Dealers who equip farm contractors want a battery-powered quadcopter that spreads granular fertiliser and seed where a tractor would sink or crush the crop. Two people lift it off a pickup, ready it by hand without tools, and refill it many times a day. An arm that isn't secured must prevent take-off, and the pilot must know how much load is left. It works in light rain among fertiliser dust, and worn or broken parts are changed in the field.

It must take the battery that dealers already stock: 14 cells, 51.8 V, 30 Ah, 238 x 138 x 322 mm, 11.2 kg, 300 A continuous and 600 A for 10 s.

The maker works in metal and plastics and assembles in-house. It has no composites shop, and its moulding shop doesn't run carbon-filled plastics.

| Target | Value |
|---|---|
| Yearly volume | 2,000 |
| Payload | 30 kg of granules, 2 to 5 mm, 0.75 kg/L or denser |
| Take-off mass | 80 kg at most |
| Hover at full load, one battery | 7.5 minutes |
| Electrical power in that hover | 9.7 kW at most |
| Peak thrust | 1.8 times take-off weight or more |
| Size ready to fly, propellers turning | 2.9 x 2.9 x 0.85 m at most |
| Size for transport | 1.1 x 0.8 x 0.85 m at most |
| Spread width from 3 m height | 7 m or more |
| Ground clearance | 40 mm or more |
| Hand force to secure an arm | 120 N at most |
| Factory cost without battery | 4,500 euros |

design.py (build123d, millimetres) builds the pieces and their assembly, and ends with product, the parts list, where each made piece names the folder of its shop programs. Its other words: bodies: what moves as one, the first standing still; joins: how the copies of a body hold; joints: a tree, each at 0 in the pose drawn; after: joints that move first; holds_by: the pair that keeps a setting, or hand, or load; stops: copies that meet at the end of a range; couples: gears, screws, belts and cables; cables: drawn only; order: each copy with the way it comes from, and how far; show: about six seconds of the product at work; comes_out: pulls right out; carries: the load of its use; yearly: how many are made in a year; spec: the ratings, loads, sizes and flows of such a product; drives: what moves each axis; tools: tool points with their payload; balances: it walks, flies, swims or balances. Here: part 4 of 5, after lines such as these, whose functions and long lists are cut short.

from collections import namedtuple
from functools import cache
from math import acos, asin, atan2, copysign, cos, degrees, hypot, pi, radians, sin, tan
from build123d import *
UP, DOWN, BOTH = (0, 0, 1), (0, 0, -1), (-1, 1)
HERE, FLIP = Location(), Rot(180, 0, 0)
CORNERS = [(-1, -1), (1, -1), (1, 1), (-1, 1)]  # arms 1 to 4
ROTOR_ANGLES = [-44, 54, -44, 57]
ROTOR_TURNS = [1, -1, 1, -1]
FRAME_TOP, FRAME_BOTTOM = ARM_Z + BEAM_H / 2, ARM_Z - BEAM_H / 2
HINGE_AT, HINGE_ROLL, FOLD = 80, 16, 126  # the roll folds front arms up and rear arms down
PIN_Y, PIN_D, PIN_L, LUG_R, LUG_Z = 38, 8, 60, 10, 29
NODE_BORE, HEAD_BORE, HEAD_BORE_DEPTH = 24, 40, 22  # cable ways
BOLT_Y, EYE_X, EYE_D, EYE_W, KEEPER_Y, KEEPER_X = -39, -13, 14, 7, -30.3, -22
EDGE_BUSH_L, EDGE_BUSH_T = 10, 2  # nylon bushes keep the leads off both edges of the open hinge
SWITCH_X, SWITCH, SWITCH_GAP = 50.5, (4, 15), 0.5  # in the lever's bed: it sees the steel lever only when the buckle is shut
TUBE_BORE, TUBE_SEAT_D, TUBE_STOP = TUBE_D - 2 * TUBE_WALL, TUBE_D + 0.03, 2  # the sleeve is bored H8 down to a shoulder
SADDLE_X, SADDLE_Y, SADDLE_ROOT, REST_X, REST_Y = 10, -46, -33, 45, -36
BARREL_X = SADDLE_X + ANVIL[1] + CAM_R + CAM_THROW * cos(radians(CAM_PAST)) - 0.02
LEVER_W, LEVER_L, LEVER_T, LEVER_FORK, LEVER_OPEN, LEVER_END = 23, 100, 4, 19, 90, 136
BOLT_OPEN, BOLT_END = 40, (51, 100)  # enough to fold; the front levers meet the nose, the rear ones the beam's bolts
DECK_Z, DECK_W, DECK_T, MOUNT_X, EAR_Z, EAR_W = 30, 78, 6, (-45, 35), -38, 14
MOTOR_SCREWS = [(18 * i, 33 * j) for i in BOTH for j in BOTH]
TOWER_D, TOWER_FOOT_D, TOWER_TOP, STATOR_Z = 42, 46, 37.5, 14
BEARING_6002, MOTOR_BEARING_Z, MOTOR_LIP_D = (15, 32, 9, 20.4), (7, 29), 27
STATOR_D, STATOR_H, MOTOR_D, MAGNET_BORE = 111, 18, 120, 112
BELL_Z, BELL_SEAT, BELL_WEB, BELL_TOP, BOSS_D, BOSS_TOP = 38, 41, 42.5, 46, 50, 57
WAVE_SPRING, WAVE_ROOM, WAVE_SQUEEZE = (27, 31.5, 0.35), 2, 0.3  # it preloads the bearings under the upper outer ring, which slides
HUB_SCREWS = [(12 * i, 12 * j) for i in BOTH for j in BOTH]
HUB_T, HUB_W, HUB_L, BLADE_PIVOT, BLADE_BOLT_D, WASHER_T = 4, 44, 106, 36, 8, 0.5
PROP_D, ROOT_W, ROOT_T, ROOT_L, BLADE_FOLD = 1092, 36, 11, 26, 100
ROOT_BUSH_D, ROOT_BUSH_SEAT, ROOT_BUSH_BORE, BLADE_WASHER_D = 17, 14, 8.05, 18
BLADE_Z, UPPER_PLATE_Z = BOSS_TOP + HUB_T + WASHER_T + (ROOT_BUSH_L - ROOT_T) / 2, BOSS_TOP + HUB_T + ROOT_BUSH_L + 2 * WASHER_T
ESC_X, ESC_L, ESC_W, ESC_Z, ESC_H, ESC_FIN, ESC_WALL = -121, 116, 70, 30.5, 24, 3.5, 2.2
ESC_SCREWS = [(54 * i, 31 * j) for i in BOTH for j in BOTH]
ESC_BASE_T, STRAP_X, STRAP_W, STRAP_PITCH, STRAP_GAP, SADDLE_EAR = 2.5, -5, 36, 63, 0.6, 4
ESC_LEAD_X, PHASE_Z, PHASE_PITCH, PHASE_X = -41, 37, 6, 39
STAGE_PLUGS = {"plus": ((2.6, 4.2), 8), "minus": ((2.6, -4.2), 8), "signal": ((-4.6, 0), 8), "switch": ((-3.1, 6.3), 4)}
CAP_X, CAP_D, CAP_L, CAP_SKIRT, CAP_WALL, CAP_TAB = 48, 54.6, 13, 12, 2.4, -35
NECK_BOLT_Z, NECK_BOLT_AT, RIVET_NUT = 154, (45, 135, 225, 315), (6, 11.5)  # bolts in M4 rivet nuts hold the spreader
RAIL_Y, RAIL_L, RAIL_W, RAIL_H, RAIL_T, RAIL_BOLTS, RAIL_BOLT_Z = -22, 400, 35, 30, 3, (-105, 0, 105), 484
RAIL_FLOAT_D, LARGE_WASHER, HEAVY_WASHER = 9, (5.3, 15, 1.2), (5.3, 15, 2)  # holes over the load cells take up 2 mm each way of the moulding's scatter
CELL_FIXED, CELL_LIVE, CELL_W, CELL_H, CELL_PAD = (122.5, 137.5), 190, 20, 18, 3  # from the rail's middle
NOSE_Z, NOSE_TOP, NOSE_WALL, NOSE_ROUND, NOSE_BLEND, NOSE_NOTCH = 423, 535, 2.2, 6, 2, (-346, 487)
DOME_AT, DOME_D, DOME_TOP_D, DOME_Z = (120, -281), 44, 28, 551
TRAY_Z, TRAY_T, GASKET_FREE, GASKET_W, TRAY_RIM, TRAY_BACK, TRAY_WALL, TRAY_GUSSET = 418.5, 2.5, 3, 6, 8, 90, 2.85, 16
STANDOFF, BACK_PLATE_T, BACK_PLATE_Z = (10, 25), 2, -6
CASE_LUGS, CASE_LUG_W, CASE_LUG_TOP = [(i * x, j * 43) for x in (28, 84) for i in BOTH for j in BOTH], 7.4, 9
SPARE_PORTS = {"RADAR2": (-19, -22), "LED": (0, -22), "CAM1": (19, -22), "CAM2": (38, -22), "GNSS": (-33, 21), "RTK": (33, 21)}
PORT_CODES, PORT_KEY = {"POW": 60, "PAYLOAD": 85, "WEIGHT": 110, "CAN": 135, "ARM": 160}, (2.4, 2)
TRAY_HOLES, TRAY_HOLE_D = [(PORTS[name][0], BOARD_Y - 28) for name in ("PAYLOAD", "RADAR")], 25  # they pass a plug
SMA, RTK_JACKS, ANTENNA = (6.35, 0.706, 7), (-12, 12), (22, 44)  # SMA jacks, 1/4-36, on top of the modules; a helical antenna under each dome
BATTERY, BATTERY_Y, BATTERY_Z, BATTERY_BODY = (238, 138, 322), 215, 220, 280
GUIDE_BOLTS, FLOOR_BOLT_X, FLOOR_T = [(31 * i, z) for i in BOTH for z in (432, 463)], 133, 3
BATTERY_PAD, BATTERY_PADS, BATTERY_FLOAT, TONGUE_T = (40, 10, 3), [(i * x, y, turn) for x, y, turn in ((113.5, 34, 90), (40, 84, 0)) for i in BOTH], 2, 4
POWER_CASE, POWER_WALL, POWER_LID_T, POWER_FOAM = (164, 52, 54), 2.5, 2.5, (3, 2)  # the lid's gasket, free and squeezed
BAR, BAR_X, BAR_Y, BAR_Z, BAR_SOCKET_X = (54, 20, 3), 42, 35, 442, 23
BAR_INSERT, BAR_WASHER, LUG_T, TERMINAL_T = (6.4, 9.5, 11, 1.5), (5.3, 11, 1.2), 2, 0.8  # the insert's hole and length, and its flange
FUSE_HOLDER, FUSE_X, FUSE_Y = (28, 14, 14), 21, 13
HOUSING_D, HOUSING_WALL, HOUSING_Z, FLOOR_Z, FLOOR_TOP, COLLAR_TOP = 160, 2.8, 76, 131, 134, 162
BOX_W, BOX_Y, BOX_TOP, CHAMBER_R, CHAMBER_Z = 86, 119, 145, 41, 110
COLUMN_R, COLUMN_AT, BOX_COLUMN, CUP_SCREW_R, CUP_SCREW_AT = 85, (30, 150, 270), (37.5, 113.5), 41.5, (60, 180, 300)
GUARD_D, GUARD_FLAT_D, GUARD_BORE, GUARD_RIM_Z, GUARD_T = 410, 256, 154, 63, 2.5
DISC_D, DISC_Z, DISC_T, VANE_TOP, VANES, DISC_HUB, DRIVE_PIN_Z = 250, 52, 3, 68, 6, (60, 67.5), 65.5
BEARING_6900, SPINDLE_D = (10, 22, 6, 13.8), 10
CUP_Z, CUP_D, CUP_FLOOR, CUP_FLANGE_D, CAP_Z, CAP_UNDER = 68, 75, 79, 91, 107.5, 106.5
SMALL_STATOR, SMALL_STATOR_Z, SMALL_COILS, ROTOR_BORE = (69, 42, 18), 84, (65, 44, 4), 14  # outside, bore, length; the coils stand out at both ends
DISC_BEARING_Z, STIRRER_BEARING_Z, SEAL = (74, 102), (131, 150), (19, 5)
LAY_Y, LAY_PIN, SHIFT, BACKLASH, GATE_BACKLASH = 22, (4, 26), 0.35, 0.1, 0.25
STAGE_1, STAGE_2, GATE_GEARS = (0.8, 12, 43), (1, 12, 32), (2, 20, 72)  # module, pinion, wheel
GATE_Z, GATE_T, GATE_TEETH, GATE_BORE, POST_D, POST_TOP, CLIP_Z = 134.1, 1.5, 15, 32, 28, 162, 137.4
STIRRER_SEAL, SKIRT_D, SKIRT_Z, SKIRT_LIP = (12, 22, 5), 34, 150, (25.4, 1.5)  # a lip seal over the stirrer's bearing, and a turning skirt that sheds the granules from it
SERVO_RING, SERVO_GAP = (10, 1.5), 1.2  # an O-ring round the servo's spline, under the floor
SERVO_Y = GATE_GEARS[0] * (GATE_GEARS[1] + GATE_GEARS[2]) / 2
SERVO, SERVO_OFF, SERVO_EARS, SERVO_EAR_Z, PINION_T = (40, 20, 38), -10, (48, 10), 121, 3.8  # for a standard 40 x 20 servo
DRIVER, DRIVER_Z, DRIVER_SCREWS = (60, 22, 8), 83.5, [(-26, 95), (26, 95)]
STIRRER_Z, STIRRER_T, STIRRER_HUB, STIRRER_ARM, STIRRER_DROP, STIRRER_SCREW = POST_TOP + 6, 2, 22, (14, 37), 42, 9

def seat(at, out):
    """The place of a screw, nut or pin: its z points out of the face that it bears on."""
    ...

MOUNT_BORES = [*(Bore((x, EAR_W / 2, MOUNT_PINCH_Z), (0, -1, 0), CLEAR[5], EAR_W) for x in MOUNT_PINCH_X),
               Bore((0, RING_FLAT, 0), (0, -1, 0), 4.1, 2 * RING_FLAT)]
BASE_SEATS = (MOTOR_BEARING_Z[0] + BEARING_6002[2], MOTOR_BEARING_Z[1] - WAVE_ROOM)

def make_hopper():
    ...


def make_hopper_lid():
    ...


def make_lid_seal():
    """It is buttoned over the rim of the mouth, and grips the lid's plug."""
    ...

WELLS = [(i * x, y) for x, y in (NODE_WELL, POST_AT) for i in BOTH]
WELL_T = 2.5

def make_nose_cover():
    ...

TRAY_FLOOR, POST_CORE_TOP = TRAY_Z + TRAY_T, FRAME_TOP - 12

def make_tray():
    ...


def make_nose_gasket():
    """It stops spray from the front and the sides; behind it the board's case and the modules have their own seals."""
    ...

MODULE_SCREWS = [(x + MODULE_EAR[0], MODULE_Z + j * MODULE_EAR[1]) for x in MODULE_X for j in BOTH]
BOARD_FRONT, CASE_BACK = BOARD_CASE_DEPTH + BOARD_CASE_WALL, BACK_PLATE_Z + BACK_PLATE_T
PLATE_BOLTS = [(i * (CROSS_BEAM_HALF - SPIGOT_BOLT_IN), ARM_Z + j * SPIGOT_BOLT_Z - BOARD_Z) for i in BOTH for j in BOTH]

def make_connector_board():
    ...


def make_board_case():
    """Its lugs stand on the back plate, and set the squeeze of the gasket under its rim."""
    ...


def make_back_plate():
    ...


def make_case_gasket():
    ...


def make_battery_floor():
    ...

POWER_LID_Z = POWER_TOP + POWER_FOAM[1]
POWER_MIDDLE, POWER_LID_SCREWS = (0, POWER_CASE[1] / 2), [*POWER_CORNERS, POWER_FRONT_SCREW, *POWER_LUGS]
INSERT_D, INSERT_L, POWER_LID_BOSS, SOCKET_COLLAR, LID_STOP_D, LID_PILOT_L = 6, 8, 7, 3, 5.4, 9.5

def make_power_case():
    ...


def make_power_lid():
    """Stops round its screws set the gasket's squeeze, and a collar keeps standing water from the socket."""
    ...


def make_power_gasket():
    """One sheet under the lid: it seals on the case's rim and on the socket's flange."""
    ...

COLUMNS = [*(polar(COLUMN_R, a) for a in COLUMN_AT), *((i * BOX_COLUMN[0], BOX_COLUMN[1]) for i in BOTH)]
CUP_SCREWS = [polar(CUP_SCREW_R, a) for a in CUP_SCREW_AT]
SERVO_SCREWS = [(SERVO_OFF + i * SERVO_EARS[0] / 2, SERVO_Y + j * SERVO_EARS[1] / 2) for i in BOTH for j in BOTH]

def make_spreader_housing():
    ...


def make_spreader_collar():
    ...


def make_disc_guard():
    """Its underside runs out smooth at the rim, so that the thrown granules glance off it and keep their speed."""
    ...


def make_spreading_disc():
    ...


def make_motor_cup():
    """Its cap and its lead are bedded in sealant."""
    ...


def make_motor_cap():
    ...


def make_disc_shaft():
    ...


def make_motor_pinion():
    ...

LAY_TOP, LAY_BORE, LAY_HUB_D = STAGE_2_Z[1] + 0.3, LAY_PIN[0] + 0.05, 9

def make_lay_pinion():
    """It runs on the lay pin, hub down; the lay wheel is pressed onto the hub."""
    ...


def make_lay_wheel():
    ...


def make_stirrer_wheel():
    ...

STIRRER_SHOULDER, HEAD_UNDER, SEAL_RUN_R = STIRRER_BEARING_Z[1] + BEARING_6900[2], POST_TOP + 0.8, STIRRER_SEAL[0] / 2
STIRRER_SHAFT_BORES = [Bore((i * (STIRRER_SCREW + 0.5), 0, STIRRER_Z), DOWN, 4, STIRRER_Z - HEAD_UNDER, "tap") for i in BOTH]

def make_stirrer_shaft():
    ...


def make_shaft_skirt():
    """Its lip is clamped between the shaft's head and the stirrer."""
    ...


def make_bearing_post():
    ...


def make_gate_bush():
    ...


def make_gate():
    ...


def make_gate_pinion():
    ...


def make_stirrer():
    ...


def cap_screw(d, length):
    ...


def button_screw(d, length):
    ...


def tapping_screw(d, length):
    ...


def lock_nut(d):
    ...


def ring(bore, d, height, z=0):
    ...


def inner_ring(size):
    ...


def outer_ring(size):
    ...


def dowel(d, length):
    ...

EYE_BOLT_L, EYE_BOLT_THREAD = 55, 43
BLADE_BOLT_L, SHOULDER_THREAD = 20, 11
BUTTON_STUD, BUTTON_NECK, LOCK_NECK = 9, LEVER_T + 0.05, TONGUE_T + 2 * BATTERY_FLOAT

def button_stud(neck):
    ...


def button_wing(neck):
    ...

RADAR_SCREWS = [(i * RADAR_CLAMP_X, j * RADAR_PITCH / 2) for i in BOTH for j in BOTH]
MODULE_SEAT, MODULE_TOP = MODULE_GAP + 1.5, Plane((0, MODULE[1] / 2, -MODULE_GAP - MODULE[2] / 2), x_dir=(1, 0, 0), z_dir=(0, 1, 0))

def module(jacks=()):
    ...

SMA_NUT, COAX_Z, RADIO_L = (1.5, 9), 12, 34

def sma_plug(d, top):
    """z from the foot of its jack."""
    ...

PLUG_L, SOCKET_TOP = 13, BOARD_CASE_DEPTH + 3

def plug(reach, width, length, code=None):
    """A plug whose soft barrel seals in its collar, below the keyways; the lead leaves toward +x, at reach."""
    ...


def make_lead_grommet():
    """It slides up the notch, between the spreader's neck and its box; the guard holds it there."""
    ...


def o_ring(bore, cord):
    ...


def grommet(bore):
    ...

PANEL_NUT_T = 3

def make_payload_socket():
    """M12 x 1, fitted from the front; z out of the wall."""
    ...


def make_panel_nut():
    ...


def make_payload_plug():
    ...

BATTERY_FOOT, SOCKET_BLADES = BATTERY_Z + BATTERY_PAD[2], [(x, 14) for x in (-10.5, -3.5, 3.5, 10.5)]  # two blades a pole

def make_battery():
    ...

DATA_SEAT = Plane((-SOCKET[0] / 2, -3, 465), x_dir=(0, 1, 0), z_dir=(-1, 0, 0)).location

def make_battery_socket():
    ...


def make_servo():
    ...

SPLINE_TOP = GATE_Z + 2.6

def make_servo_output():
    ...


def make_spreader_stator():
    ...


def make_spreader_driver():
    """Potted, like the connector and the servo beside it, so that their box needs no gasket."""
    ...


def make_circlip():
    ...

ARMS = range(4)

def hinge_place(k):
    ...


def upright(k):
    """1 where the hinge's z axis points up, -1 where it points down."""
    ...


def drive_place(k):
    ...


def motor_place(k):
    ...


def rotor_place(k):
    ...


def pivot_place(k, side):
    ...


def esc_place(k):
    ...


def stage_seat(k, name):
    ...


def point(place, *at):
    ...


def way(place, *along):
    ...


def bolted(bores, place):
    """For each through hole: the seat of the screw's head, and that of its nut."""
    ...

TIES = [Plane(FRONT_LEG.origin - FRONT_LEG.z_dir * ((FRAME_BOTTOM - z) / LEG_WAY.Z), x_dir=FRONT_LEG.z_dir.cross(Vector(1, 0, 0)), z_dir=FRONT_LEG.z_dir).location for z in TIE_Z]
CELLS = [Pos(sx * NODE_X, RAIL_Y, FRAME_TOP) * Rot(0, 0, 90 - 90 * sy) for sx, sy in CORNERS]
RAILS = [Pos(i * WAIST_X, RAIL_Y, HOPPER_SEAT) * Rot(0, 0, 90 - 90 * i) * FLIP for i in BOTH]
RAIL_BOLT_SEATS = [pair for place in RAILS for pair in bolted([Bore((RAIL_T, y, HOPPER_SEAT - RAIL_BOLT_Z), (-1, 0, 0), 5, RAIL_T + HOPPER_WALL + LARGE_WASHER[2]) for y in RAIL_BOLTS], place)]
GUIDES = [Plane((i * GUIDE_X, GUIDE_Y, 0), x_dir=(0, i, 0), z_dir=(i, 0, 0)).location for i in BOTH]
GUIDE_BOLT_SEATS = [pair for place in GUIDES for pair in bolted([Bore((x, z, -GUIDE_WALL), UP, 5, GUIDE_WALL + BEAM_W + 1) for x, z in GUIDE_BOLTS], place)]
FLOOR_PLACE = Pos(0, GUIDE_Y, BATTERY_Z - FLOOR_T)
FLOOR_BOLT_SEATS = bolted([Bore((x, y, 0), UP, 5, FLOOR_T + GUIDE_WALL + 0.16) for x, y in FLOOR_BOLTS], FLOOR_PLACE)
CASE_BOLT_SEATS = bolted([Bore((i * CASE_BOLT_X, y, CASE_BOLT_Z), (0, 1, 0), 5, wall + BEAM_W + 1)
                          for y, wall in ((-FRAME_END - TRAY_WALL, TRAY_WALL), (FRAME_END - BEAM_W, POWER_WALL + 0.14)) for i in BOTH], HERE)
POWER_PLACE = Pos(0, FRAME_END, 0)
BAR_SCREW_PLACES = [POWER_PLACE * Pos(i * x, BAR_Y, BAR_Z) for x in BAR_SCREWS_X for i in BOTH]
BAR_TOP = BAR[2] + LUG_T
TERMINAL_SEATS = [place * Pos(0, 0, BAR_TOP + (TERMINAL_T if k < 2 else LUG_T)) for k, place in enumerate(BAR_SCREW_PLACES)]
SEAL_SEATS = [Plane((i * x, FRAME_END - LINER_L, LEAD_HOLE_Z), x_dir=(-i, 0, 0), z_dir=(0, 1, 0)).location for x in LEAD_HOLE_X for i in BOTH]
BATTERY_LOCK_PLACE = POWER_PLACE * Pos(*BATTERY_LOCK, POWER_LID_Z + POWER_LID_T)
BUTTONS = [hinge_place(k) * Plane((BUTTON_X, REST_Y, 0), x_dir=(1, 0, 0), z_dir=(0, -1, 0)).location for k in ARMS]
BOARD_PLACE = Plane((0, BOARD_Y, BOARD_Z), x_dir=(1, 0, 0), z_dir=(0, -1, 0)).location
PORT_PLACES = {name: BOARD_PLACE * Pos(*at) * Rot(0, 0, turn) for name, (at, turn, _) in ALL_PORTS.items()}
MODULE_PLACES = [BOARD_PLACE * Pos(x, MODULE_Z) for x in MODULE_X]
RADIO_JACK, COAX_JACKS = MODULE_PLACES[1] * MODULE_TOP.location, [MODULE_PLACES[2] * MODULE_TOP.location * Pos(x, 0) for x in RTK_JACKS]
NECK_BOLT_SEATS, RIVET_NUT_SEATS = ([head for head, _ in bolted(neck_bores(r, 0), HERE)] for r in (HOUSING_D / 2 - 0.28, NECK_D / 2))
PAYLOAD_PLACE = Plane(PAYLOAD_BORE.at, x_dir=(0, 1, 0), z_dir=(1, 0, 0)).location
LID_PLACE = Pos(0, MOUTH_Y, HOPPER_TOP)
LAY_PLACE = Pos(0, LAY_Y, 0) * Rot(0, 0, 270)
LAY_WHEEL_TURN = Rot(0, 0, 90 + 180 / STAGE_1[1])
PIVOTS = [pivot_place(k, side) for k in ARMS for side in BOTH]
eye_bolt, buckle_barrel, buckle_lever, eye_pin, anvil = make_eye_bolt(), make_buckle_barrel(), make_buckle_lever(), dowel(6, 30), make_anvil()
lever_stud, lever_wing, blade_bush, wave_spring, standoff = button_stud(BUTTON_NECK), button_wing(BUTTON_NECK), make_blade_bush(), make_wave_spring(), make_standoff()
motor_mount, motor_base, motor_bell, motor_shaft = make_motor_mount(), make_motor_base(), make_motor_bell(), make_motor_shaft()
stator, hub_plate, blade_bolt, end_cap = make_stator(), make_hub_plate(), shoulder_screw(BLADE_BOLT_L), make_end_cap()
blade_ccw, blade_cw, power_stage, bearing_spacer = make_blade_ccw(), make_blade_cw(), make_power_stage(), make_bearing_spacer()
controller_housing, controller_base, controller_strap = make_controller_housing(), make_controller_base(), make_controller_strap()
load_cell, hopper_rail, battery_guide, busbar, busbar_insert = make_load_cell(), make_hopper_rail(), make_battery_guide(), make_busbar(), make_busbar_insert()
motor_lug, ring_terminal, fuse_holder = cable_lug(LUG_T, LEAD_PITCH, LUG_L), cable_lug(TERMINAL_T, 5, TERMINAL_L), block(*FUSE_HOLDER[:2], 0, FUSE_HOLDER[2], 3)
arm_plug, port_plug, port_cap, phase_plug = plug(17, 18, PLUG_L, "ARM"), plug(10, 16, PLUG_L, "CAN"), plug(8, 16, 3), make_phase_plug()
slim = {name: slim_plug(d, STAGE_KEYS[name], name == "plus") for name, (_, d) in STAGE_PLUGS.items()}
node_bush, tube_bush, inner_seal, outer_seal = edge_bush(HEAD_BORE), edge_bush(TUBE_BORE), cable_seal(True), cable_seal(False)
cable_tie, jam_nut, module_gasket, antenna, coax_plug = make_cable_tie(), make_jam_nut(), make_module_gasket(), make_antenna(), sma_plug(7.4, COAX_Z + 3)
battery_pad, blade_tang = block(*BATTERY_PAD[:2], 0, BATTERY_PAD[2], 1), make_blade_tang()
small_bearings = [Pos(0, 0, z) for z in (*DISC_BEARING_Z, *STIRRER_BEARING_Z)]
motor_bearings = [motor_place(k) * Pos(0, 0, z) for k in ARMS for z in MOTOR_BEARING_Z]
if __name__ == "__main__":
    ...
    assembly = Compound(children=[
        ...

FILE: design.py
        *[hinge_place(k) * Pos(BARREL_X, BOLT_Y, 0) * buckle_lever for k in ARMS],  # Buckle lever
        *[place * lever_stud for place in BUTTONS],  # Button stud
        *[place * lever_wing for place in BUTTONS],  # Button wing
        *[hinge_place(k) * seat((0, 0, 0), (-1, 0, 0)) * node_bush for k in ARMS],  # Node bush
        *[hinge_place(k) * seat((0, 0, 0), (1, 0, 0)) * tube_bush for k in ARMS],  # Tube bush
        *[hinge_place(k) * seat((SWITCH_X, REST_Y + SWITCH_GAP, 0), (0, 1, 0)) * ring(0, *SWITCH) for k in ARMS],  # Arm switch

        *[drive_place(k) * motor_mount for k in ARMS],  # Motor mount
        *[head * cap_screw(5, 22) for k in ARMS for head, _ in bolted(MOUNT_BORES[:2], drive_place(k))],  # Mount screw
        *[nut * lock_nut(5) for k in ARMS for _, nut in bolted(MOUNT_BORES[:2], drive_place(k))],  # Mount nut
        *[head * cap_screw(4, 65) for k in ARMS for head, _ in bolted(MOUNT_BORES[2:], drive_place(k))],  # Twist bolt
        *[nut * lock_nut(4) for k in ARMS for _, nut in bolted(MOUNT_BORES[2:], drive_place(k))],  # Twist nut
        *[drive_place(k) * Plane.YZ.offset(CAP_X).location * end_cap for k in ARMS],  # End cap
        *[motor_place(k) * motor_base for k in ARMS],  # Motor base
        *[motor_place(k) * Pos(*at, -DECK_T) * FLIP * cap_screw(5, 14) for k in ARMS for at in MOTOR_SCREWS],  # Motor screw
        *[place * outer_ring(BEARING_6002) for place in motor_bearings],  # Motor bearing outer
        *[place * inner_ring(BEARING_6002) for place in motor_bearings],  # Motor bearing inner
        *[motor_place(k) * Pos(0, 0, BASE_SEATS[0]) * bearing_spacer for k in ARMS],  # Bearing spacer
        *[motor_place(k) * Pos(0, 0, BASE_SEATS[1] - WAVE_SQUEEZE / 2) * wave_spring for k in ARMS],  # Wave spring
        *[motor_place(k) * stator for k in ARMS],  # Stator
        *[rotor_place(k) * ring(MAGNET_BORE, MOTOR_D, BELL_SEAT - STATOR_Z + 1, STATOR_Z - 1) for k in ARMS],  # Magnet ring
        *[rotor_place(k) * motor_bell for k in ARMS],  # Motor bell
        *[rotor_place(k) * motor_shaft for k in ARMS],  # Motor shaft
        *[rotor_place(k) * Pos(0, 0, MOTOR_BEARING_Z[0]) * FLIP * ring(6.4, 18, 1.6) for k in ARMS],  # Retainer
        *[rotor_place(k) * Pos(0, 0, MOTOR_BEARING_Z[0] - 1.6) * FLIP * button_screw(6, 12) for k in ARMS],  # Retainer screw
        *[rotor_place(k) * Pos(0, 0, z) * hub_plate for k in ARMS for z in (BOSS_TOP, UPPER_PLATE_Z)],  # Hub plate
        *[rotor_place(k) * Pos(*at, BOSS_TOP + HUB_T) * cap_screw(4, 16) for k in ARMS for at in HUB_SCREWS],  # Hub screw
        *[pivot_place(k, side) * Pos(0, 0, BLADE_Z) * blade_ccw for k in (0, 2) for side in BOTH],  # Blade CCW
        *[pivot_place(k, side) * Pos(0, 0, BLADE_Z) * blade_cw for k in (1, 3) for side in BOTH],  # Blade CW
        *[place * Pos(0, 0, BLADE_Z) * blade_bush for place in PIVOTS],  # Blade bush
        *[place * Pos(0, 0, BLADE_Z) * blade_tang for place in PIVOTS],  # Blade tang
        *[place * Pos(0, 0, z) * ring(8.2, BLADE_WASHER_D, WASHER_T) for place in PIVOTS for z in (BOSS_TOP + HUB_T, UPPER_PLATE_Z - WASHER_T)],  # Blade washer
        *[place * Pos(0, 0, UPPER_PLATE_Z + HUB_T) * blade_bolt for place in PIVOTS],  # Blade bolt
        *[place * Pos(0, 0, BOSS_TOP) * FLIP * lock_nut(6) for place in PIVOTS],  # Blade nut
        *[esc_place(k) * Pos(0, 0, ESC_Z) * controller_housing for k in ARMS],  # Controller housing
        *[esc_place(k) * Pos(0, 0, ESC_Z) * power_stage for k in ARMS],  # Power stage
        *[stage_seat(k, "plus") * slim["plus"] for k in ARMS],  # Plus plug
        *[stage_seat(k, "minus") * slim["minus"] for k in ARMS],  # Minus plug
        *[stage_seat(k, "signal") * slim["signal"] for k in ARMS],  # Signal plug
        *[stage_seat(k, "switch") * slim["switch"] for k in ARMS],  # Switch plug
        *[esc_place(k) * Pos(PHASE_X, 0, PHASE_Z) * phase_plug for k in ARMS],  # Phase plug
        *[esc_place(k) * controller_base for k in ARMS],  # Controller base
        *[esc_place(k) * Pos(*at, ESC_Z - ESC_BASE_T) * FLIP * button_screw(3, 10) for k in ARMS for at in ESC_SCREWS],  # Controller screw
        *[esc_place(k) * Pos(STRAP_X, 0, 0) * FLIP * controller_strap for k in ARMS],  # Controller strap
        *[esc_place(k) * Pos(STRAP_X, i * STRAP_PITCH / 2, -STRAP_GAP - SADDLE_EAR) * FLIP * tapping_screw(3.5, 16) for k in ARMS for i in BOTH],  # Strap screw

        HERE * make_tray(),  # Tray-1
        Pos(*TRAY_HOLES[0], TRAY_Z) * grommet(6),  # Payload grommet-1
        Pos(*TRAY_HOLES[1], TRAY_Z) * grommet(4),  # Radar grommet-1
        *[place * cable_tie for place in TIES],  # Cable tie
        *[head * button_screw(5, 45) for head, _ in CASE_BOLT_SEATS],  # Case bolt
        *[nut * lock_nut(5) for _, nut in CASE_BOLT_SEATS],  # Case nut
        BOARD_PLACE * make_board_case(),  # Board case-1
        BOARD_PLACE * make_connector_board(),  # Connector board-1
        BOARD_PLACE * Pos(0, 0, CASE_BACK) * make_case_gasket(),  # Case gasket-1
        BOARD_PLACE * Pos(0, 0, BACK_PLATE_Z) * make_back_plate(),  # Back plate-1
        *[BOARD_PLACE * Pos(*at, BACK_PLATE_Z) * FLIP * tapping_screw(2.9, 13) for at in CASE_LUGS],  # Lug screw
        *[place * Pos(0, 0, BACK_PLATE_Z) * FLIP * module_gasket for place in MODULE_PLACES],  # Module gasket
        MODULE_PLACES[0] * module(),  # Power module-1
        MODULE_PLACES[1] * module([0]),  # Flight controller-1
        MODULE_PLACES[2] * module(RTK_JACKS),  # RTK module-1
        *[BOARD_PLACE * Pos(*at, -MODULE_SEAT) * FLIP * tapping_screw(2.9, 19) for at in MODULE_SCREWS],  # Module screw
        *[BOARD_PLACE * Pos(*at, CASE_BACK) * button_screw(6, 10) for at in PLATE_BOLTS],  # Plate screw
        RADIO_JACK * sma_plug(8, RADIO_L),  # Radio antenna-1
        *[place * coax_plug for place in COAX_JACKS],  # Coax plug
        *[PORT_PLACES[f"ARM{k + 1}"] * arm_plug for k in ARMS],  # Arm plug
        *[PORT_PLACES[name] * port_plug for name in ("BATT", "RADAR")],  # Port plug
        PORT_PLACES["POW"] * plug(10, 16, PLUG_L, "POW"),  # Supply plug-1
        PORT_PLACES["PAYLOAD"] * plug(10, 16, PLUG_L, "PAYLOAD"),  # Spreader plug-1
        PORT_PLACES["WEIGHT"] * plug(10, 16, PLUG_L, "WEIGHT"),  # Weight plug-1
        *[PORT_PLACES[name] * port_cap for name in SPARE_PORTS],  # Port cap
        Pos(0, 0, TRAY_FLOOR) * make_nose_gasket(),  # Nose gasket-1
        HERE * make_nose_cover(),  # Nose cover-1
        *[Pos(i * DOME_AT[0], DOME_AT[1], DOME_Z - NOSE_WALL) * antenna for i in BOTH],  # Antenna
        *[Pos(*at, FRAME_TOP + WELL_T) * cap_screw(5, 12) for at in WELLS[:2]],  # Nose screw
        *[Pos(*at, FRAME_TOP + WELL_T) * tapping_screw(4.2, 13) for at in WELLS[2:]],  # Post screw

        *[place * battery_guide for place in GUIDES],  # Battery guide
        *[head * button_screw(5, 45) for head, _ in GUIDE_BOLT_SEATS],  # Guide bolt
        *[nut * lock_nut(5) for _, nut in GUIDE_BOLT_SEATS],  # Guide nut
        FLOOR_PLACE * make_battery_floor(),  # Battery floor-1
        *[head * button_screw(5, 14) for head, _ in FLOOR_BOLT_SEATS],  # Floor bolt
        *[nut * lock_nut(5) for _, nut in FLOOR_BOLT_SEATS],  # Floor nut
        *[FLOOR_PLACE * Pos(x, y, FLOOR_T) * Rot(0, 0, turn) * battery_pad for x, y, turn in BATTERY_PADS],  # Battery pad
        POWER_PLACE * make_power_case(),  # Power case-1
        *[place * busbar_insert for place in BAR_SCREW_PLACES],  # Busbar insert
        *[place * inner_seal for place in SEAL_SEATS[:2]],  # Inner cable seal
        *[place * outer_seal for place in SEAL_SEATS[2:]],  # Outer cable seal
        *[POWER_PLACE * Pos(i * BAR_X, BAR_Y, BAR_Z) * Rot(0, 0, 90 - 90 * i) * busbar for i in BOTH],  # Busbar
        *[POWER_PLACE * Pos(i * FUSE_X, FUSE_Y, FRAME_BOTTOM + POWER_WALL) * fuse_holder for i in BOTH],  # Fuse holder
        POWER_PLACE * Pos(0, BAR_Y, 0) * make_battery_socket(),  # Battery socket-1
        POWER_PLACE * Pos(0, BAR_Y, 0) * DATA_SEAT * slim["signal"],  # Data plug-1
        *[place * Pos(0, 0, BAR_TOP) * Rot(0, turn, 0) * motor_lug for turn in (180, 0) for place in BAR_SCREW_PLACES[2:]],  # Cable lug
        *[place * Pos(0, 0, BAR_TOP) * ring_terminal for place in BAR_SCREW_PLACES[:2]],  # Ring terminal
        *[place * ring(*BAR_WASHER) for place in TERMINAL_SEATS],  # Terminal washer
        *[place * Pos(0, 0, BAR_WASHER[2]) * cap_screw(5, 16) for place in TERMINAL_SEATS],  # Terminal screw
        POWER_PLACE * Pos(0, 0, POWER_LID_Z - POWER_FOAM[0]) * make_power_gasket(),  # Power gasket-1
        POWER_PLACE * Pos(0, 0, POWER_LID_Z) * make_power_lid(),  # Power lid-1
        BATTERY_LOCK_PLACE * ring(5, INSERT_D, INSERT_L, -INSERT_L),  # Button insert-1
        *[POWER_PLACE * Pos(*at, POWER_LID_Z + POWER_LID_T) * tapping_screw(2.9, 13) for at in POWER_LID_SCREWS],  # Lid screw
        Pos(0, BATTERY_Y, BATTERY_FOOT) * make_battery(),  # Battery-1
        BATTERY_LOCK_PLACE * button_stud(LOCK_NECK),  # Lock stud-1
        BATTERY_LOCK_PLACE * button_wing(LOCK_NECK),  # Lock wing-1

        HERE * make_hopper(),  # Hopper-1
        *[place * hopper_rail for place in RAILS],  # Hopper rail
        *[head * button_screw(5, 16) for head, _ in RAIL_BOLT_SEATS],  # Rail bolt
        *[nut * ring(*LARGE_WASHER, -LARGE_WASHER[2]) for _, nut in RAIL_BOLT_SEATS],  # Rail washer
        *[nut * lock_nut(5) for _, nut in RAIL_BOLT_SEATS],  # Rail nut
        *[place * Pos(0, CELL_LIVE, CELL_H + RAIL_T) * ring(*HEAVY_WASHER) for place in CELLS],  # Hopper washer
        *[place * Pos(0, CELL_LIVE, CELL_H + RAIL_T + HEAVY_WASHER[2]) * button_screw(5, 16) for place in CELLS],  # Hopper screw
        LID_PLACE * make_hopper_lid(),  # Hopper lid-1
        LID_PLACE * make_lid_seal(),  # Lid seal-1

        HERE * make_spreader_housing(),  # Spreader housing-1
        HERE * make_spreader_collar(),  # Spreader collar-1
        *[place * ring(4, *RIVET_NUT, -RIVET_NUT[1]) for place in RIVET_NUT_SEATS],  # Rivet nut
        *[place * button_screw(4, 25) for place in NECK_BOLT_SEATS],  # Neck bolt
        *[Pos(*at, FLOOR_TOP + 4) * tapping_screw(4.2, 16) for at in COLUMNS[:len(COLUMN_AT)]],  # Collar screw
        *[Pos(*at, BOX_TOP) * tapping_screw(4.2, 22) for at in COLUMNS[len(COLUMN_AT):]],  # Box screw
        PAYLOAD_PLACE * make_payload_socket(),  # Payload socket-1
        PAYLOAD_PLACE * Pos(0, 0, -HOUSING_WALL - 0.16) * FLIP * make_panel_nut(),  # Panel nut-1
        PAYLOAD_PLACE * make_payload_plug(),  # Payload plug-1
        HERE * make_disc_guard(),  # Disc guard-1
        *[Pos(*at, HOUSING_Z - GUARD_T) * FLIP * tapping_screw(4.2, 16) for at in COLUMNS],  # Guard screw
        HERE * make_bearing_post(),  # Bearing post-1
        HERE * make_gate_bush(),  # Gate bush-1
        Pos(0, 0, CLIP_Z + 0.05) * make_circlip(),  # Circlip-1
        Pos(0, 0, GATE_Z) * make_gate(),  # Gate-1
        Pos(0, SERVO_Y, 0) * make_servo(),  # Servo-1
        Pos(0, SERVO_Y, 0) * make_servo_output(),  # Servo output-1
        Pos(0, SERVO_Y, FLOOR_Z - SERVO_GAP / 2) * o_ring(*SERVO_RING),  # Servo ring-1
        *[Pos(*at, SERVO_EAR_Z) * FLIP * tapping_screw(2.9, 9.5) for at in SERVO_SCREWS],  # Servo screw
        Pos(0, SERVO_Y, GATE_Z) * Rot(0, 0, 180 / GATE_GEARS[1]) * make_gate_pinion(),  # Gate pinion-1
        Pos(0, SERVO_Y, GATE_Z + PINION_T) * button_screw(3, 6),  # Pinion screw-1
        *[place * outer_ring(BEARING_6900) for place in small_bearings],  # Spreader bearing outer
        *[place * inner_ring(BEARING_6900) for place in small_bearings],  # Spreader bearing inner
        HERE * make_stirrer_shaft(),  # Stirrer shaft-1

        HERE * ring(*STIRRER_SEAL, STIRRER_SHOULDER + 0.5),  # Stirrer seal-1
        HERE * make_shaft_skirt(),  # Shaft skirt-1
        Rot(0, 0, 90 + 180 / STAGE_2[2]) * make_stirrer_wheel(),  # Stirrer wheel-1
        Pos(0, 0, STIRRER_Z) * make_stirrer(),  # Stirrer-1
        *[Pos(*b.at) * Pos(0, 0, STIRRER_T) * button_screw(4, 6) for b in STIRRER_SHAFT_BORES],  # Stirrer screw
        Pos(0, LAY_Y, CAP_UNDER) * dowel(*LAY_PIN),  # Lay pin-1
        LAY_PLACE * Pos(0, 0, LAY_TOP) * FLIP * make_lay_pinion(),  # Lay pinion-1
        LAY_PLACE * make_lay_wheel(),  # Lay wheel-1
        HERE * make_motor_cap(),  # Motor cap-1
        HERE * make_motor_cup(),  # Motor cup-1
        *[Pos(*at, CAP_Z - 3) * FLIP * tapping_screw(3.5, 19) for at in CUP_SCREWS],  # Cup screw
        Pos(0, 0, SMALL_STATOR_Z) * make_spreader_stator(),  # Spreader stator-1
        HERE * ring(ROTOR_BORE, SMALL_STATOR[1] - 1, SMALL_STATOR[2], SMALL_STATOR_Z - 0.5),  # Spreader rotor-1
        HERE * make_disc_shaft(),  # Disc shaft-1
        LAY_WHEEL_TURN * make_motor_pinion(),  # Motor pinion-1
        HERE * ring(SPINDLE_D, *SEAL, CUP_Z + 0.5),  # Shaft seal-1
        HERE * make_lead_grommet(),  # Lead grommet-1
        seat((-8, 0, DRIVE_PIN_Z), (1, 0, 0)) * dowel(3, 16),  # Drive pin-1
        HERE * make_spreading_disc(),  # Spreading disc-1
        Pos(0, 0, DISC_HUB[0]) * FLIP * ring(6.4, 18, 1.6),  # Disc washer-1
        Pos(0, 0, DISC_HUB[0] - 1.6) * FLIP * lock_nut(6),  # Disc nut-1
        Pos(0, DRIVER_SCREWS[0][1], DRIVER_Z) * make_spreader_driver(),  # Spreader driver-1
        *[Pos(*at, DRIVER_Z + 1.6) * tapping_screw(2.9, 9.5) for at in DRIVER_SCREWS],  # Driver screw
    ])


# The product


def made(material, finish):
    return {"material": material, "finish": finish}


def bought(name, finish="stainless steel", **more):
    return {"bought": name, "finish": finish, **more}


def thread(male, d, pitch, start, end):
    return {"male": male, "d": d, "pitch": pitch, "from": list(start), "to": list(end)}


ALLOY, CAST, SHEET, NYLON, STAINLESS = "aluminium 6061-T6", "aluminium A380", "aluminium 5052-H32", "PA6-GF30", "stainless steel 304"
HARDENING, SCREW_STEEL, GEAR_STEEL = "stainless steel 420", "alloy steel 42CrMo4", ("case-hardening steel 16MnCr5", "blackened steel")
ANODISED, PAINT, BLACK, GREY, WHITE = "#2b2b2d anodised", "#2f3032 paint", "#222224 plastic", "#55565a plastic", "#f1efe9 plastic"
MADE = {
    "Side beam": made(ALLOY, ANODISED), "Cross beam": made(ALLOY, ANODISED), "Left node": made(ALLOY, ANODISED), "Right node": made(ALLOY, ANODISED),
    "Arm rest": made(SHEET, ANODISED), "Skid": made(ALLOY, ANODISED), "Foot sleeve": made("rubber EPDM", "black rubber"), "Leg socket": made(CAST, PAINT),
    "Brace": made(ALLOY, ANODISED), "Tee body": made(NYLON, BLACK), "Tee cap": made(NYLON, BLACK), "Radar clamp": made(NYLON, BLACK),
    "Root sleeve": made(ALLOY, ANODISED), "Hinge bush": made("phosphor bronze", "bronze"), "Buckle barrel": made(HARDENING, "stainless steel"),
    "Buckle lever": made(HARDENING, "stainless steel"), "Motor mount": made(ALLOY, ANODISED), "End cap": made(NYLON, BLACK),
    "Motor base": made(CAST, PAINT), "Motor bell": made(CAST, PAINT), "Motor shaft": made(HARDENING, "stainless steel"), "Bearing spacer": made(ALLOY, "aluminium"),
    "Hub plate": made(ALLOY, ANODISED), "Blade CCW": made("PBT-GF30", "#3a3a3c plastic"), "Blade CW": made("PBT-GF30", "#3a3a3c plastic"),
    "Controller housing": made(CAST, "#47484b paint"), "Controller base": made(NYLON, BLACK), "Controller strap": made(NYLON, BLACK),
    "Tray": made(NYLON, BLACK), "Board case": made(NYLON, BLACK), "Connector board": made("FR4", "green"), "Nose gasket": made("foam", "black foam"),
    "Nose cover": made("PC-ABS", "#f7871c plastic"), "Battery guide": made(NYLON, GREY), "Battery floor": made(SHEET, ANODISED),
    "Power case": made("PA6-GF30 V0", BLACK), "Power lid": made("PA6-GF30 V0", BLACK), "Busbar": made("copper", "tin"),
    "Hopper": made("HDPE", WHITE), "Hopper rail": made(ALLOY, ANODISED), "Hopper lid": made("HDPE", WHITE), "Lid seal": made("foam", "black foam"),
    "Spreader housing": made(NYLON, BLACK), "Spreader collar": made(NYLON, BLACK),
    "Disc guard": made("PA6", BLACK), "Spreading disc": made("PA6", BLACK), "Bearing post": made(ALLOY, "aluminium"),
    "Gate bush": made("acetal (POM)", "white plastic"), "Gate": made(STAINLESS, "stainless steel"), "Gate pinion": made(NYLON, BLACK),
    "Stirrer shaft": made("stainless steel 303", "stainless steel"), "Stirrer wheel": made(*GEAR_STEEL),
    "Stirrer": made(STAINLESS, "stainless steel"), "Lay pinion": made(*GEAR_STEEL), "Lay wheel": made(*GEAR_STEEL),
    "Motor cap": made(ALLOY, "aluminium"), "Motor cup": made(ALLOY, "aluminium"), "Disc shaft": made("stainless steel 303", "stainless steel"),
    "Motor pinion": made(*GEAR_STEEL), "Shaft skirt": made("acetal (POM)", "white plastic"), "Blade bush": made("stainless steel 303", "stainless steel"),
    "Blade tang": made("aluminium 7075-T6", "aluminium"), "Back plate": made(SHEET, ANODISED), **{name: made("foam", "black foam") for name in ("Case gasket", "Module gasket", "Power gasket")},
}
# Fasteners are A2 stainless. Every screw that goes into tapped metal has a nylon locking patch
STANDARD = {
    "ISO7380 M6x40": ["Spigot bolt"], "ISO7380 M5x45": ["Case bolt", "Guide bolt"], "ISO7380 M5x40": ["Leg bolt"],
    "ISO4762 M5x65": ["Root bolt"], "ISO7380 M5x14": ["Floor bolt"],
    "ISO7380 M5x16": ["Rail bolt", "Hopper screw"], "ISO7380 M4x45": ["Sleeve screw"], "ISO4762 M4x65": ["Twist bolt"], "ISO7380 M4x6": ["Stirrer screw"],
    "ISO7380 M4x25": ["Neck bolt"],
    "ISO7380 M6x12": ["Retainer screw"], "ISO7380 M6x10": ["Plate screw"], "ISO7380 M3x10": ["Controller screw"], "ISO7380 M3x6": ["Pinion screw"],
    "ISO4762 M5x75": ["Rest screw"], "ISO4762 M5x70": ["Cell screw"], "ISO4762 M5x22": ["Mount screw"],
    "ISO4762 M5x16": ["Terminal screw"], "ISO4762 M5x14": ["Motor screw", "Socket screw"], "ISO4762 M5x12": ["Nose screw"], "ISO4762 M4x16": ["Hub screw"],
    "ISO4762 M3x12": ["Radar screw"], "ISO10511 M4": ["Sleeve nut", "Twist nut"], "ISO7040 M6": ["Spigot nut", "Hinge nut", "Buckle nut", "Blade nut", "Disc nut"],
    "ISO7040 M5": ["Leg nut", "Root nut", "Mount nut", "Case nut", "Guide nut", "Floor nut", "Rail nut"],
    "TAPPING 2.9x9.5": ["Servo screw", "Driver screw"], "TAPPING 2.9x13": ["Lid screw", "Lug screw"], "TAPPING 2.9x19": ["Module screw"],
    "TAPPING 3.5x16": ["Tee screw", "Strap screw"], "TAPPING 3.5x19": ["Cup screw"],
    "TAPPING 4.2x13": ["Post screw"], "TAPPING 4.2x16": ["Collar screw", "Guard screw"], "TAPPING 4.2x22": ["Box screw"],
    "ISO4035 M6": ["Jam nut"], "ISO7089 M5": ["Spacer washer"], "ISO2338 3x16": ["Drive pin"], "ORING 10x1.5": ["Servo ring"],
    # All bearings are stainless and sealed (2RS), those of the lift motors with C3 clearance
    "BEARING 6002": ["Motor bearing outer", "Motor bearing inner"], "BEARING 6900": ["Spreader bearing outer", "Spreader bearing inner"],
}
MOTOR = "frameless outrunner motor 111 x 18, 85 rpm/V, 52 V, 2410 W, with a thermistor in its winding"
SMALL_MOTOR = "frameless brushless motor 69 x 18, 48 V, 1.2 N m, 165 W"
GATE_SERVO, BUTTON = "waterproof servo 40 x 20, 7.4 V, 2.5 N m, 270 degrees", "quarter-turn button M5 with detent"
LOCK, SEAL_RUBBER = "quarter-turn button M5 with detent, 8 mm grip", {"finish": "black rubber", "material": "rubber EPDM"}
SMA_JACK = lambda x: thread(True, *SMA[:2], *(MODULE_TOP.from_local_coords((x, 0, z)) for z in (0, SMA[2])))
SMA_PLUG = [thread(False, *SMA[:2], (0, 0, SMA_NUT[0]), (0, 0, SMA[2]))]
UNITS = {
    "Arm tube": bought("carbon fibre tube 50 x 46, cut and drilled", "#38383b plastic", material="carbon fibre", grams=310),
    **{name: bought(f"shoulder screw ISO 7379 8 x {length}, M6, 12.9, zinc flake", "zinc steel", material=SCREW_STEEL, grams=grams,
                    threads=[thread(True, 6, 1, (0, 0, -length), (0, 0, -length - SHOULDER_THREAD))])
       for name, length, grams in (("Hinge pin", PIN_L, 31), ("Blade bolt", BLADE_BOLT_L, 15))},
    "Hinge washer": bought("conical spring washer DIN 6796 M6", material="stainless spring steel 301"),  # flat, as tightened
    "Eye bolt": bought("eye bolt DIN 444 LB M6 x 55, A2-70", material=STAINLESS, grams=17,
                       threads=[thread(True, 6, 1, (EYE_BOLT_L - EYE_BOLT_THREAD, 0, 0), (EYE_BOLT_L, 0, 0))]),
    "Eye pin": bought("hardened dowel pin ISO 8734 6 x 30, C1", material=HARDENING),
    "Lay pin": bought("hardened dowel pin ISO 8734 4 x 26", "steel", material="bearing steel 100Cr6"),
    "Buckle spring": bought("stack of six stainless disc springs 12 x 6.2 x 1, nested in threes, 6.4 free, 3 kN at 6.2", material="stainless spring steel 301"),
    "Wave spring": bought("wave spring washer 31.5 x 27 x 0.35 for a 6002 bearing, 3.5 free, 60 N at 2", material="stainless spring steel 301", flexible=True),
    **{name: bought(f"nylon edge bush {d} x {EDGE_BUSH_L}", BLACK, material="PA6") for name, d in (("Node bush", HEAD_BORE), ("Tube bush", TUBE_BORE))},
    "Standoff": bought("hexagon standoff M6 x 25, A2", material=STAINLESS, threads=[thread(False, 6, 1, (0, 0, 0), (0, 0, STANDOFF[1]))]),
    "Anvil": bought("hardened rest pin DIN 6321 A 6 x 5, stainless", material=HARDENING),
    **{name: bought(kind, material=STAINLESS, grams=3, threads=[thread(True, 5, 0.8, (0, 0, 0), (0, 0, -BUTTON_STUD))])
       for name, kind in (("Button stud", BUTTON), ("Lock stud", LOCK))},
    "Button wing": bought(BUTTON, material=STAINLESS, grams=3), "Lock wing": bought(LOCK, material=STAINLESS, grams=3),
    "Retainer": bought("large washer ISO 7093 M6, A2", material=STAINLESS), "Disc washer": bought("large washer ISO 7093 M6, A2", material=STAINLESS),
    "Spacer": bought("aluminium spacer 8 x 5.3 x 30", "aluminium", material=ALLOY), "Long spacer": bought("aluminium spacer 8 x 5.3 x 58", "aluminium", material=ALLOY),
    # The bulge that setting raises behind the hopper's wall is left undrawn
    "Rivet nut": bought("blind rivet nut M4, flush head, A2", material=STAINLESS, threads=[thread(False, 4, 0.7, (0, 0, 5 - RIVET_NUT[1]), (0, 0, -RIVET_NUT[1]))]),
    "Rail washer": bought("large washer ISO 7093 M5, A2", material=STAINLESS), "Hopper washer": bought("heavy washer DIN 7349 M5, A2", material=STAINLESS),
    "Sealing washer": bought("bonded sealing washer M5, A2 with an EPDM lip", material=STAINLESS),  # the lip is left undrawn
    "Blade washer": bought("nylon shim washer 8.2 x 18 x 0.5", "white plastic", material="PA6"), "Button insert": bought("INSERT M5x8", "brass"),
    # The flange carries the bar, so that no plastic lies in the clamped joint; the knurl that melts into the boss is left undrawn
    "Busbar insert": bought("flanged heat-set insert M5 x 9.5 for a 6.4 hole", "brass", material="brass C360", threads=[thread(False, 5, 0.8, (0, 0, 0), (0, 0, -BAR_INSERT[1]))]),
    "Terminal washer": bought("conical spring washer DIN 6796 M5", material="stainless spring steel 301"),  # flat, as tightened
    "Circlip": bought("circlip DIN 471 28 x 1.5, stainless", material="stainless spring steel 301", flexible=True),
    "Shaft seal": bought("lip seal 10 x 19 x 5", "black rubber", material="rubber NBR", grams=3),
    "Stirrer seal": bought("double-lip seal 12 x 22 x 5, stainless spring", "black rubber", material="rubber NBR", grams=3),
    "Lead grommet": bought("slide-in grommet 8 x 10 for a 4 mm cable", **SEAL_RUBBER), "Battery pad": bought("self-adhesive rubber pad 40 x 10 x 3", **SEAL_RUBBER),
    "Inner cable seal": bought("split sealing insert 17.5 for two 5.5 mm cables and a 4.5", **SEAL_RUBBER),
    "Outer cable seal": bought("split sealing insert 17.5 for two 5.5 mm cables", **SEAL_RUBBER),
    "Stator": bought(MOTOR, "copper", material="electrical steel M270-35A", grams=800),
    "Magnet ring": bought(MOTOR, "#3c3d40 paint", material="mild steel S235", grams=300),
    "Power stage": bought("potted FOC motor controller 61 V, 80 A, 200 A peak, CAN, with sealed sockets, a thermistor input and an interlock loop", BLACK, grams=190),
    **{f"{name} plug": bought(f"sealed 6 mm bullet plug, {kind}, 80 A, 200 A peak", f"{colour} plastic", material="TPE", grams=2.5)
       for name, kind, colour in (("Plus", "female", "red"), ("Minus", "male", "black"))},
    **{name: bought("keyed, overmoulded waterproof plug 8 mm, 5 poles", BLACK, material="TPE", grams=2) for name in ("Signal plug", "Data plug")},
    "Switch plug": bought("keyed, overmoulded waterproof plug 4 mm, 3 poles", BLACK, material="TPE", grams=1),
    "Phase plug": bought("keyed, sealed motor plug, 3 poles, 80 A, 200 A peak, and 2 small poles for a thermistor", BLACK, material="TPE", grams=10),
    "Arm switch": bought("inductive proximity switch 4 x 15, 10-30 V, range 1.5 mm, IP67", BLACK, grams=2),
    "Load cell": bought("bar load cell 50 kg, sealed", "aluminium", material=ALLOY, grams=52,
                        threads=[thread(False, 5, 0.8, (0, y, 0), (0, y, CELL_H)) for y in (*CELL_FIXED, CELL_LIVE)]),
    "Radar": bought("terrain radar 24 GHz, 12 V 2 W, CAN", BLACK, grams=130,
                    threads=[thread(False, 3, 0.5, (x, y, -STRAP_GAP), (x, y, -STRAP_GAP - 10)) for x, y in RADAR_SCREWS]),
    "Power module": bought("sealed power management module 12-80 V, 3 W", GREY, grams=70),
    "Flight controller": bought("sealed flight controller with damped IMU, radio, three CAN buses and two supply inputs, 10-80 V, 4 W", GREY, grams=70, threads=[SMA_JACK(0)]),
    "RTK module": bought("sealed RTK receiver 12 V, 1.5 W, with two SMA antenna inputs", GREY, grams=60, threads=[SMA_JACK(x) for x in RTK_JACKS]),
    "Antenna": bought("active helical GNSS antenna 22 x 44 with a 50 ohm RG316 lead", GREY, grams=18),
    "Coax plug": bought("angled SMA plug, 50 ohm", "gold", grams=4, threads=SMA_PLUG), "Radio antenna": bought("SMA stub antenna 2.4 GHz", BLACK, grams=5, threads=SMA_PLUG),
    "Arm plug": bought("keyed, overmoulded waterproof plug, 5 poles, code 160", "#2f8fd0 plastic", material="TPE", grams=9),
    **{name: bought(f"keyed, overmoulded waterproof plug, 4 poles, 10 A, code {PORT_CODES[code]}", "#d9a125 plastic", material="TPE", grams=6)
       for name, code in (("Port plug", "CAN"), ("Supply plug", "POW"), ("Spreader plug", "PAYLOAD"), ("Weight plug", "WEIGHT"))},
    "Port cap": bought("blanking cap for a waterproof port", "black rubber", material="rubber EPDM", grams=2),
    "Battery": bought("plug-in lithium battery 14S 51.8 V 30 Ah, 300 A, 600 A for 10 s, with switch, fuse, BMS protection and thermistor", "#77787b plastic", grams=11200),
    "Battery socket": bought("flanged anti-spark battery socket 300 A, 600 A for 10 s, with data pins", BLACK, grams=120),
    "Fuse holder": bought("sealed inline fuse holder with an 80 V 10 A mini blade fuse", BLACK, grams=10),
    "Payload grommet": bought("split grommet 25 x 2.5 for a 6 mm cable", "black rubber", material="rubber EPDM"),
    "Radar grommet": bought("split grommet 25 x 2.5 for a 4 mm cable", "black rubber", material="rubber EPDM"),
    "Cable tie": bought("cable tie 4 x 150, weatherproof", BLACK, material="PA6", flexible=True),
    "Payload socket": bought("potted M12 panel connector, T-coded, 4 poles, 63 V 12 A", "nickel", grams=14,
                             threads=[thread(True, 12, 1, (0, 0, 0), (0, 0, -9)), thread(True, 12, 1, (0, 0, 3), (0, 0, 12))]),
    "Panel nut": bought("panel nut M12 x 1", "nickel", grams=2, threads=[thread(False, 12, 1, (0, 0, 0), (0, 0, PANEL_NUT_T))]),
    "Payload plug": bought("angled M12 cable connector with a coupling nut, T-coded, 4 poles, 63 V 12 A", BLACK, grams=16, threads=[thread(False, 12, 1, (0, 0, 3), (0, 0, 12))]),
    "Cable lug": bought("tinned copper cable lug M5 for 10 AWG", "tin", material="copper", grams=5),
    "Ring terminal": bought("tinned copper ring terminal M5 for 4 mm2", "tin", material="copper", grams=2),
    "Servo": bought(GATE_SERVO, BLACK, grams=62),
    "Servo output": bought(GATE_SERVO, "steel", grams=2, threads=[thread(False, 3, 0.5, (0, 0, SPLINE_TOP), (0, 0, SPLINE_TOP - 7))]),
    "Spreader stator": bought(SMALL_MOTOR, "copper", material="electrical steel M270-35A", grams=250),
    "Spreader rotor": bought(SMALL_MOTOR, "steel", material="mild steel S235", grams=110),
    "Spreader driver": bought("potted brushless driver 60 V 9 A, IP67, with CAN and a 7.4 V servo output", BLACK, grams=35),
}


def of(name, k=0, each=1):
    """The names of the k-th set of copies of a piece."""
    return [f"{name}-{k * each + i + 1}" for i in range(each)]


def one(name, k=0):
    return f"{name}-{k + 1}"


def node(k):
    return ["Left node-1", "Right node-1", "Right node-2", "Left node-2"][k]


def blade(k, i):
    return one("Blade CCW" if ROTOR_TURNS[k] > 0 else "Blade CW", k // 2 * 2 + i)


def several(k, **each):
    """The k-th sets of several pieces; an underscore in a name is a space."""
    return [copy for name, count in each.items() for copy in of(name.replace("_", " "), k, count)]


def put(copies, toward=UP, travel=60, **more):
    return {"put": [copies] if isinstance(copies, str) else copies, "from": list(toward), "travel": travel, **more}


def fit(name, seats, travel, first=0):
    """Screws, nuts or pins that each come along the axis of their seat."""
    return [put(one(name, first + i), way(place, *UP), travel) for i, place in enumerate(seats)]


def through_bolts(screw, nut, pairs, travel, first=0):
    return [*fit(screw, [p[0] for p in pairs], travel, first), *fit(nut, [p[1] for p in pairs], 16, first)]


def group(name, first, *steps):
    return {"group": name, "steps": [{"put": [first]}, *steps]}


def hinge(name, on, moves, place, span=None, **more):
    return {"name": name, "type": "hinge", "on": on, "moves": moves, "at": point(place, 0, 0, 0), "axis": way(place, *UP), **({"range": span} if span else {}), **more}


def arm_bodies(k):
    n = k + 1
    return {
        f"arm {n}": of("Hinge bush", k, 3)[:2]
                    + several(k, Root_sleeve=1, Anvil=2, Arm_tube=1, Sleeve_screw=2, Sleeve_nut=2, Root_bolt=1, Root_nut=1, Button_stud=1, Arm_switch=1, Tube_bush=1,
                            Motor_mount=1, Mount_screw=2, Mount_nut=2, Twist_bolt=1, Twist_nut=1, End_cap=1, Motor_base=1, Motor_screw=4,
                            Motor_bearing_outer=2, Wave_spring=1, Stator=1, Controller_housing=1, Power_stage=1, Controller_base=1, Controller_screw=4,
                            Controller_strap=1, Strap_screw=2, Plus_plug=1, Minus_plug=1, Signal_plug=1, Switch_plug=1, Phase_plug=1),
        f"bolt {n}": several(k, Eye_bolt=1, Buckle_barrel=1, Buckle_spring=1, Buckle_nut=1, Jam_nut=1), f"lever {n}": of("Buckle lever", k), f"button {n}": of("Button wing", k),
        f"rotor {n}": several(k, Motor_bell=1, Magnet_ring=1, Motor_shaft=1, Motor_bearing_inner=2, Bearing_spacer=1, Retainer=1, Retainer_screw=1, Hub_plate=2,
                              Hub_screw=4, Blade_washer=4, Blade_bolt=2, Blade_nut=2),
        **{f"blade {n}{tag}": [blade(k, i), *several(2 * k + i, Blade_bush=1, Blade_tang=1)] for i, tag in enumerate("ab")}}


def parked(k, front, rear):
    """The rotor turned across its arm, and both blades folded back along it; front and rear splay them to lie beside the hopper."""
    n, (x, y, _), (sx, sy) = k + 1, way(drive_place(k), 1, 0, 0), CORNERS[k]
    turn = (degrees(atan2(y, x)) + 90 + sx * (front if sy < 0 else rear) - ROTOR_ANGLES[k] + 180) % 360 - 180
    return {f"rotor {n}": round(turn, 1), f"blade {n}a": -88, f"blade {n}b": 88}


def arm_joints(k):
    n, place = k + 1, hinge_place(k)
    button, lever, bolt = {f"button {n}": 90}, {f"lever {n}": LEVER_OPEN}, {f"bolt {n}": BOLT_OPEN}
    return [
        # Open, the buckle holds the arm; folded, the friction of the bushes does, which the pin's nut and spring washer set
        hinge(f"fold {n}", "frame", f"arm {n}", place * Pos(0, PIN_Y, 0), [0, FOLD], after={**button, **lever, **bolt, **parked(k, 24, 0)},
              holds_by=[one("Buckle lever", k), one("Anvil", 2 * k)]),
        hinge(f"bolt {n}", "frame", f"bolt {n}", place * Pos(EYE_X, BOLT_Y, 0) * FLIP, [0, BOLT_END[k // 2]], after={**button, **lever}, holds_by="hand"),
        hinge(f"lever {n}", f"bolt {n}", f"lever {n}", place * Pos(BARREL_X, BOLT_Y, 0) * FLIP, [0, LEVER_END], after=button,
              holds_by=[one("Button wing", k), one("Buckle lever", k)]),
        hinge(f"button {n}", f"arm {n}", f"button {n}", BUTTONS[k], holds_by=[one("Button wing", k), one("Button stud", k)]),
        hinge(f"rotor {n}", f"arm {n}", f"rotor {n}", motor_place(k)),
        *(hinge(f"blade {n}{tag}", f"rotor {n}", f"blade {n}{tag}", PIVOTS[2 * k + i] * Pos(0, 0, BLADE_Z), [-BLADE_FOLD, BLADE_FOLD],
                holds_by=[one("Blade washer", 4 * k + 2 * i), one("Blade bush", 2 * k + i)]) for i, tag in enumerate("ab"))]


def arm_joins(k):
    sleeve, tube, base, shaft, bell = (one(name, k) for name in ("Root sleeve", "Arm tube", "Motor base", "Motor shaft", "Motor bell"))
    return [
        *([copy, sleeve, "press"] for copy in of("Hinge bush", k, 3)[:2] + of("Anvil", k, 2)), [one("Eye pin", k), node(k), "press"], [one("Arm switch", k), sleeve, "glue"],
        [one("Node bush", k), node(k), "glue"], [one("Tube bush", k), tube, "glue"], [sleeve, tube, "clamp"], [one("Motor mount", k), tube, "clamp"],
        [one("End cap", k), tube, "glue"],  # a sealant that peels
        [one("Controller strap", k), tube, "clamp"], [one("Power stage", k), one("Controller housing", k), "glue"],
        [node(k), one("Side beam", CORNERS[k][0] > 0), "glue"], [node(k), one("Cross beam", CORNERS[k][1] > 0), "glue"],
        *([copy, one("Power stage", k), "press"] for copy in several(k, Plus_plug=1, Minus_plug=1, Signal_plug=1, Switch_plug=1, Phase_plug=1)),
        *([blade(k, i), insert, "overmould"] for i in range(2) for insert in several(2 * k + i, Blade_bush=1, Blade_tang=1)),
        *([*several(2 * k + i, Blade_bush=1, Blade_tang=1), "press"] for i in range(2)),
        [one("Motor bearing outer", 2 * k), base, "press"], *([inner, shaft, "press"] for inner in of("Motor bearing inner", k, 2)),
        [one("Stator", k), base, "glue"], [one("Magnet ring", k), bell, "glue"], [shaft, bell, "press"],
        [one("Tee cap", k), one("Skid", CORNERS[k][0] > 0), "clamp"], [one("Tee cap", k), one("Brace", CORNERS[k][1] > 0), "clamp"]]


def bearing(name, i):
    return [one(f"{name} bearing outer", i), one(f"{name} bearing inner", i)]


def arm_steps(k):
    """The leads are drawn from the frame through the pinned arm, and plugged in before the controller is closed."""
    n, place = k + 1, hinge_place(k)
    out, back, up, down = way(place, 1, 0, 0), way(place, -1, 0, 0), way(place, 0, 0, upright(k)), way(place, 0, 0, -upright(k))
    aside = way(place, 0, -1, 0)
    return [
        group(f"rotor {n}", one("Motor bell", k), put(of("Motor shaft", k)), put(of("Magnet ring", k), DOWN)),
        group(f"motor {n}", one("Motor base", k), put(bearing("Motor", 2 * k), DOWN, 25), put(of("Bearing spacer", k), UP, 25), put(of("Wave spring", k), UP, 15),
              put(bearing("Motor", 2 * k + 1), UP, 15), put(of("Stator", k)), put(f"@rotor {n}"), put(of("Retainer", k), DOWN, 15), put(of("Retainer screw", k), DOWN, 25)),
        group(f"arm {n}", one("Root sleeve", k), put(one("Hinge bush", 3 * k), down, 25), put(one("Hinge bush", 3 * k + 1), up, 25), put(of("Anvil", k, 2), out, 12),
              put(of("Arm tube", k), out, 90), put(of("Tube bush", k), back, 25), put(of("Arm switch", k), aside, 30),
              put(of("Root bolt", k), up, 80), put(of("Root nut", k), down, 20), put(of("Sleeve screw", k, 2), up), put(of("Sleeve nut", k, 2), down, 12),
              put(of("Motor mount", k), out, 110), *through_bolts("Twist bolt", "Twist nut", bolted(MOUNT_BORES[2:], drive_place(k)), 80, k),
              *through_bolts("Mount screw", "Mount nut", bolted(MOUNT_BORES[:2], drive_place(k)), 45, 2 * k), put(of("End cap", k), out, 30),
              put(f"@motor {n}", UP, 20), put(of("Motor screw", k, 4), DOWN, 70)),
        put(of("Node bush", k), out, 25),
        put(f"@arm {n}", out, 30), put(one("Hinge bush", 3 * k + 2), up if CORNERS[k][1] < 0 else down, 20),
        put(of("Hinge pin", k), up, 80), put(of("Hinge washer", k), down, 15), put(of("Hinge nut", k), down, 15),
        group(f"controller {n}", one("Controller housing", k), put(of("Power stage", k), DOWN),
              *(put(one(f"{name.title()} plug", k), DOWN, 25) for name in STAGE_PLUGS), {"put": of("Phase plug", k), "path": [list(Vector(out) * 4), [0, 0, -25]]},
              put(of("Controller base", k), DOWN), put(of("Controller screw", k, 4), DOWN, 40)),
        put(f"@controller {n}", UP, 90), put(of("Controller strap", k), DOWN), put(of("Strap screw", k, 2), DOWN, 30),
        group(f"buckle {n}", one("Buckle lever", k), put(of("Buckle barrel", k), up, 30), *(put(one(name, k), aside, 20) for name in ("Buckle spring", "Buckle nut")),
              group(f"eye bolt {n}", one("Eye bolt", k), put(of("Jam nut", k), out, 30)), put(f"@eye bolt {n}", back, 35)),
        put(f"@buckle {n}", aside, 30), put(of("Eye pin", k), up, 50), put(of("Button stud", k) + of("Button wing", k), aside, 20)]


def blade_steps(k, i):
    name, (bush, tang) = f"blade {k + 1}{'ab'[i]}", several(2 * k + i, Blade_bush=1, Blade_tang=1)
    return [group(name, bush, put(tang, UP, 10), put(blade(k, i), UP, 20)), put(f"@{name}", UP, 20)]


def propeller_steps(k):
    return [put(one("Hub plate", 2 * k), UP, 10), put(of("Hub screw", k, 4), UP, 25), put(of("Blade washer", 2 * k, 2)[:1] + of("Blade washer", 2 * k + 1, 2)[:1], UP, 10),
            *blade_steps(k, 0), *blade_steps(k, 1), put(of("Blade washer", 2 * k, 2)[1:] + of("Blade washer", 2 * k + 1, 2)[1:], UP, 10),
            put(one("Hub plate", 2 * k + 1), UP, 10),
            *(put(one("Blade nut", 2 * k + i), way(PIVOTS[2 * k + i], 1, 0, 0), 40) for i in range(2)), put(of("Blade bolt", k, 2), UP, 35)]
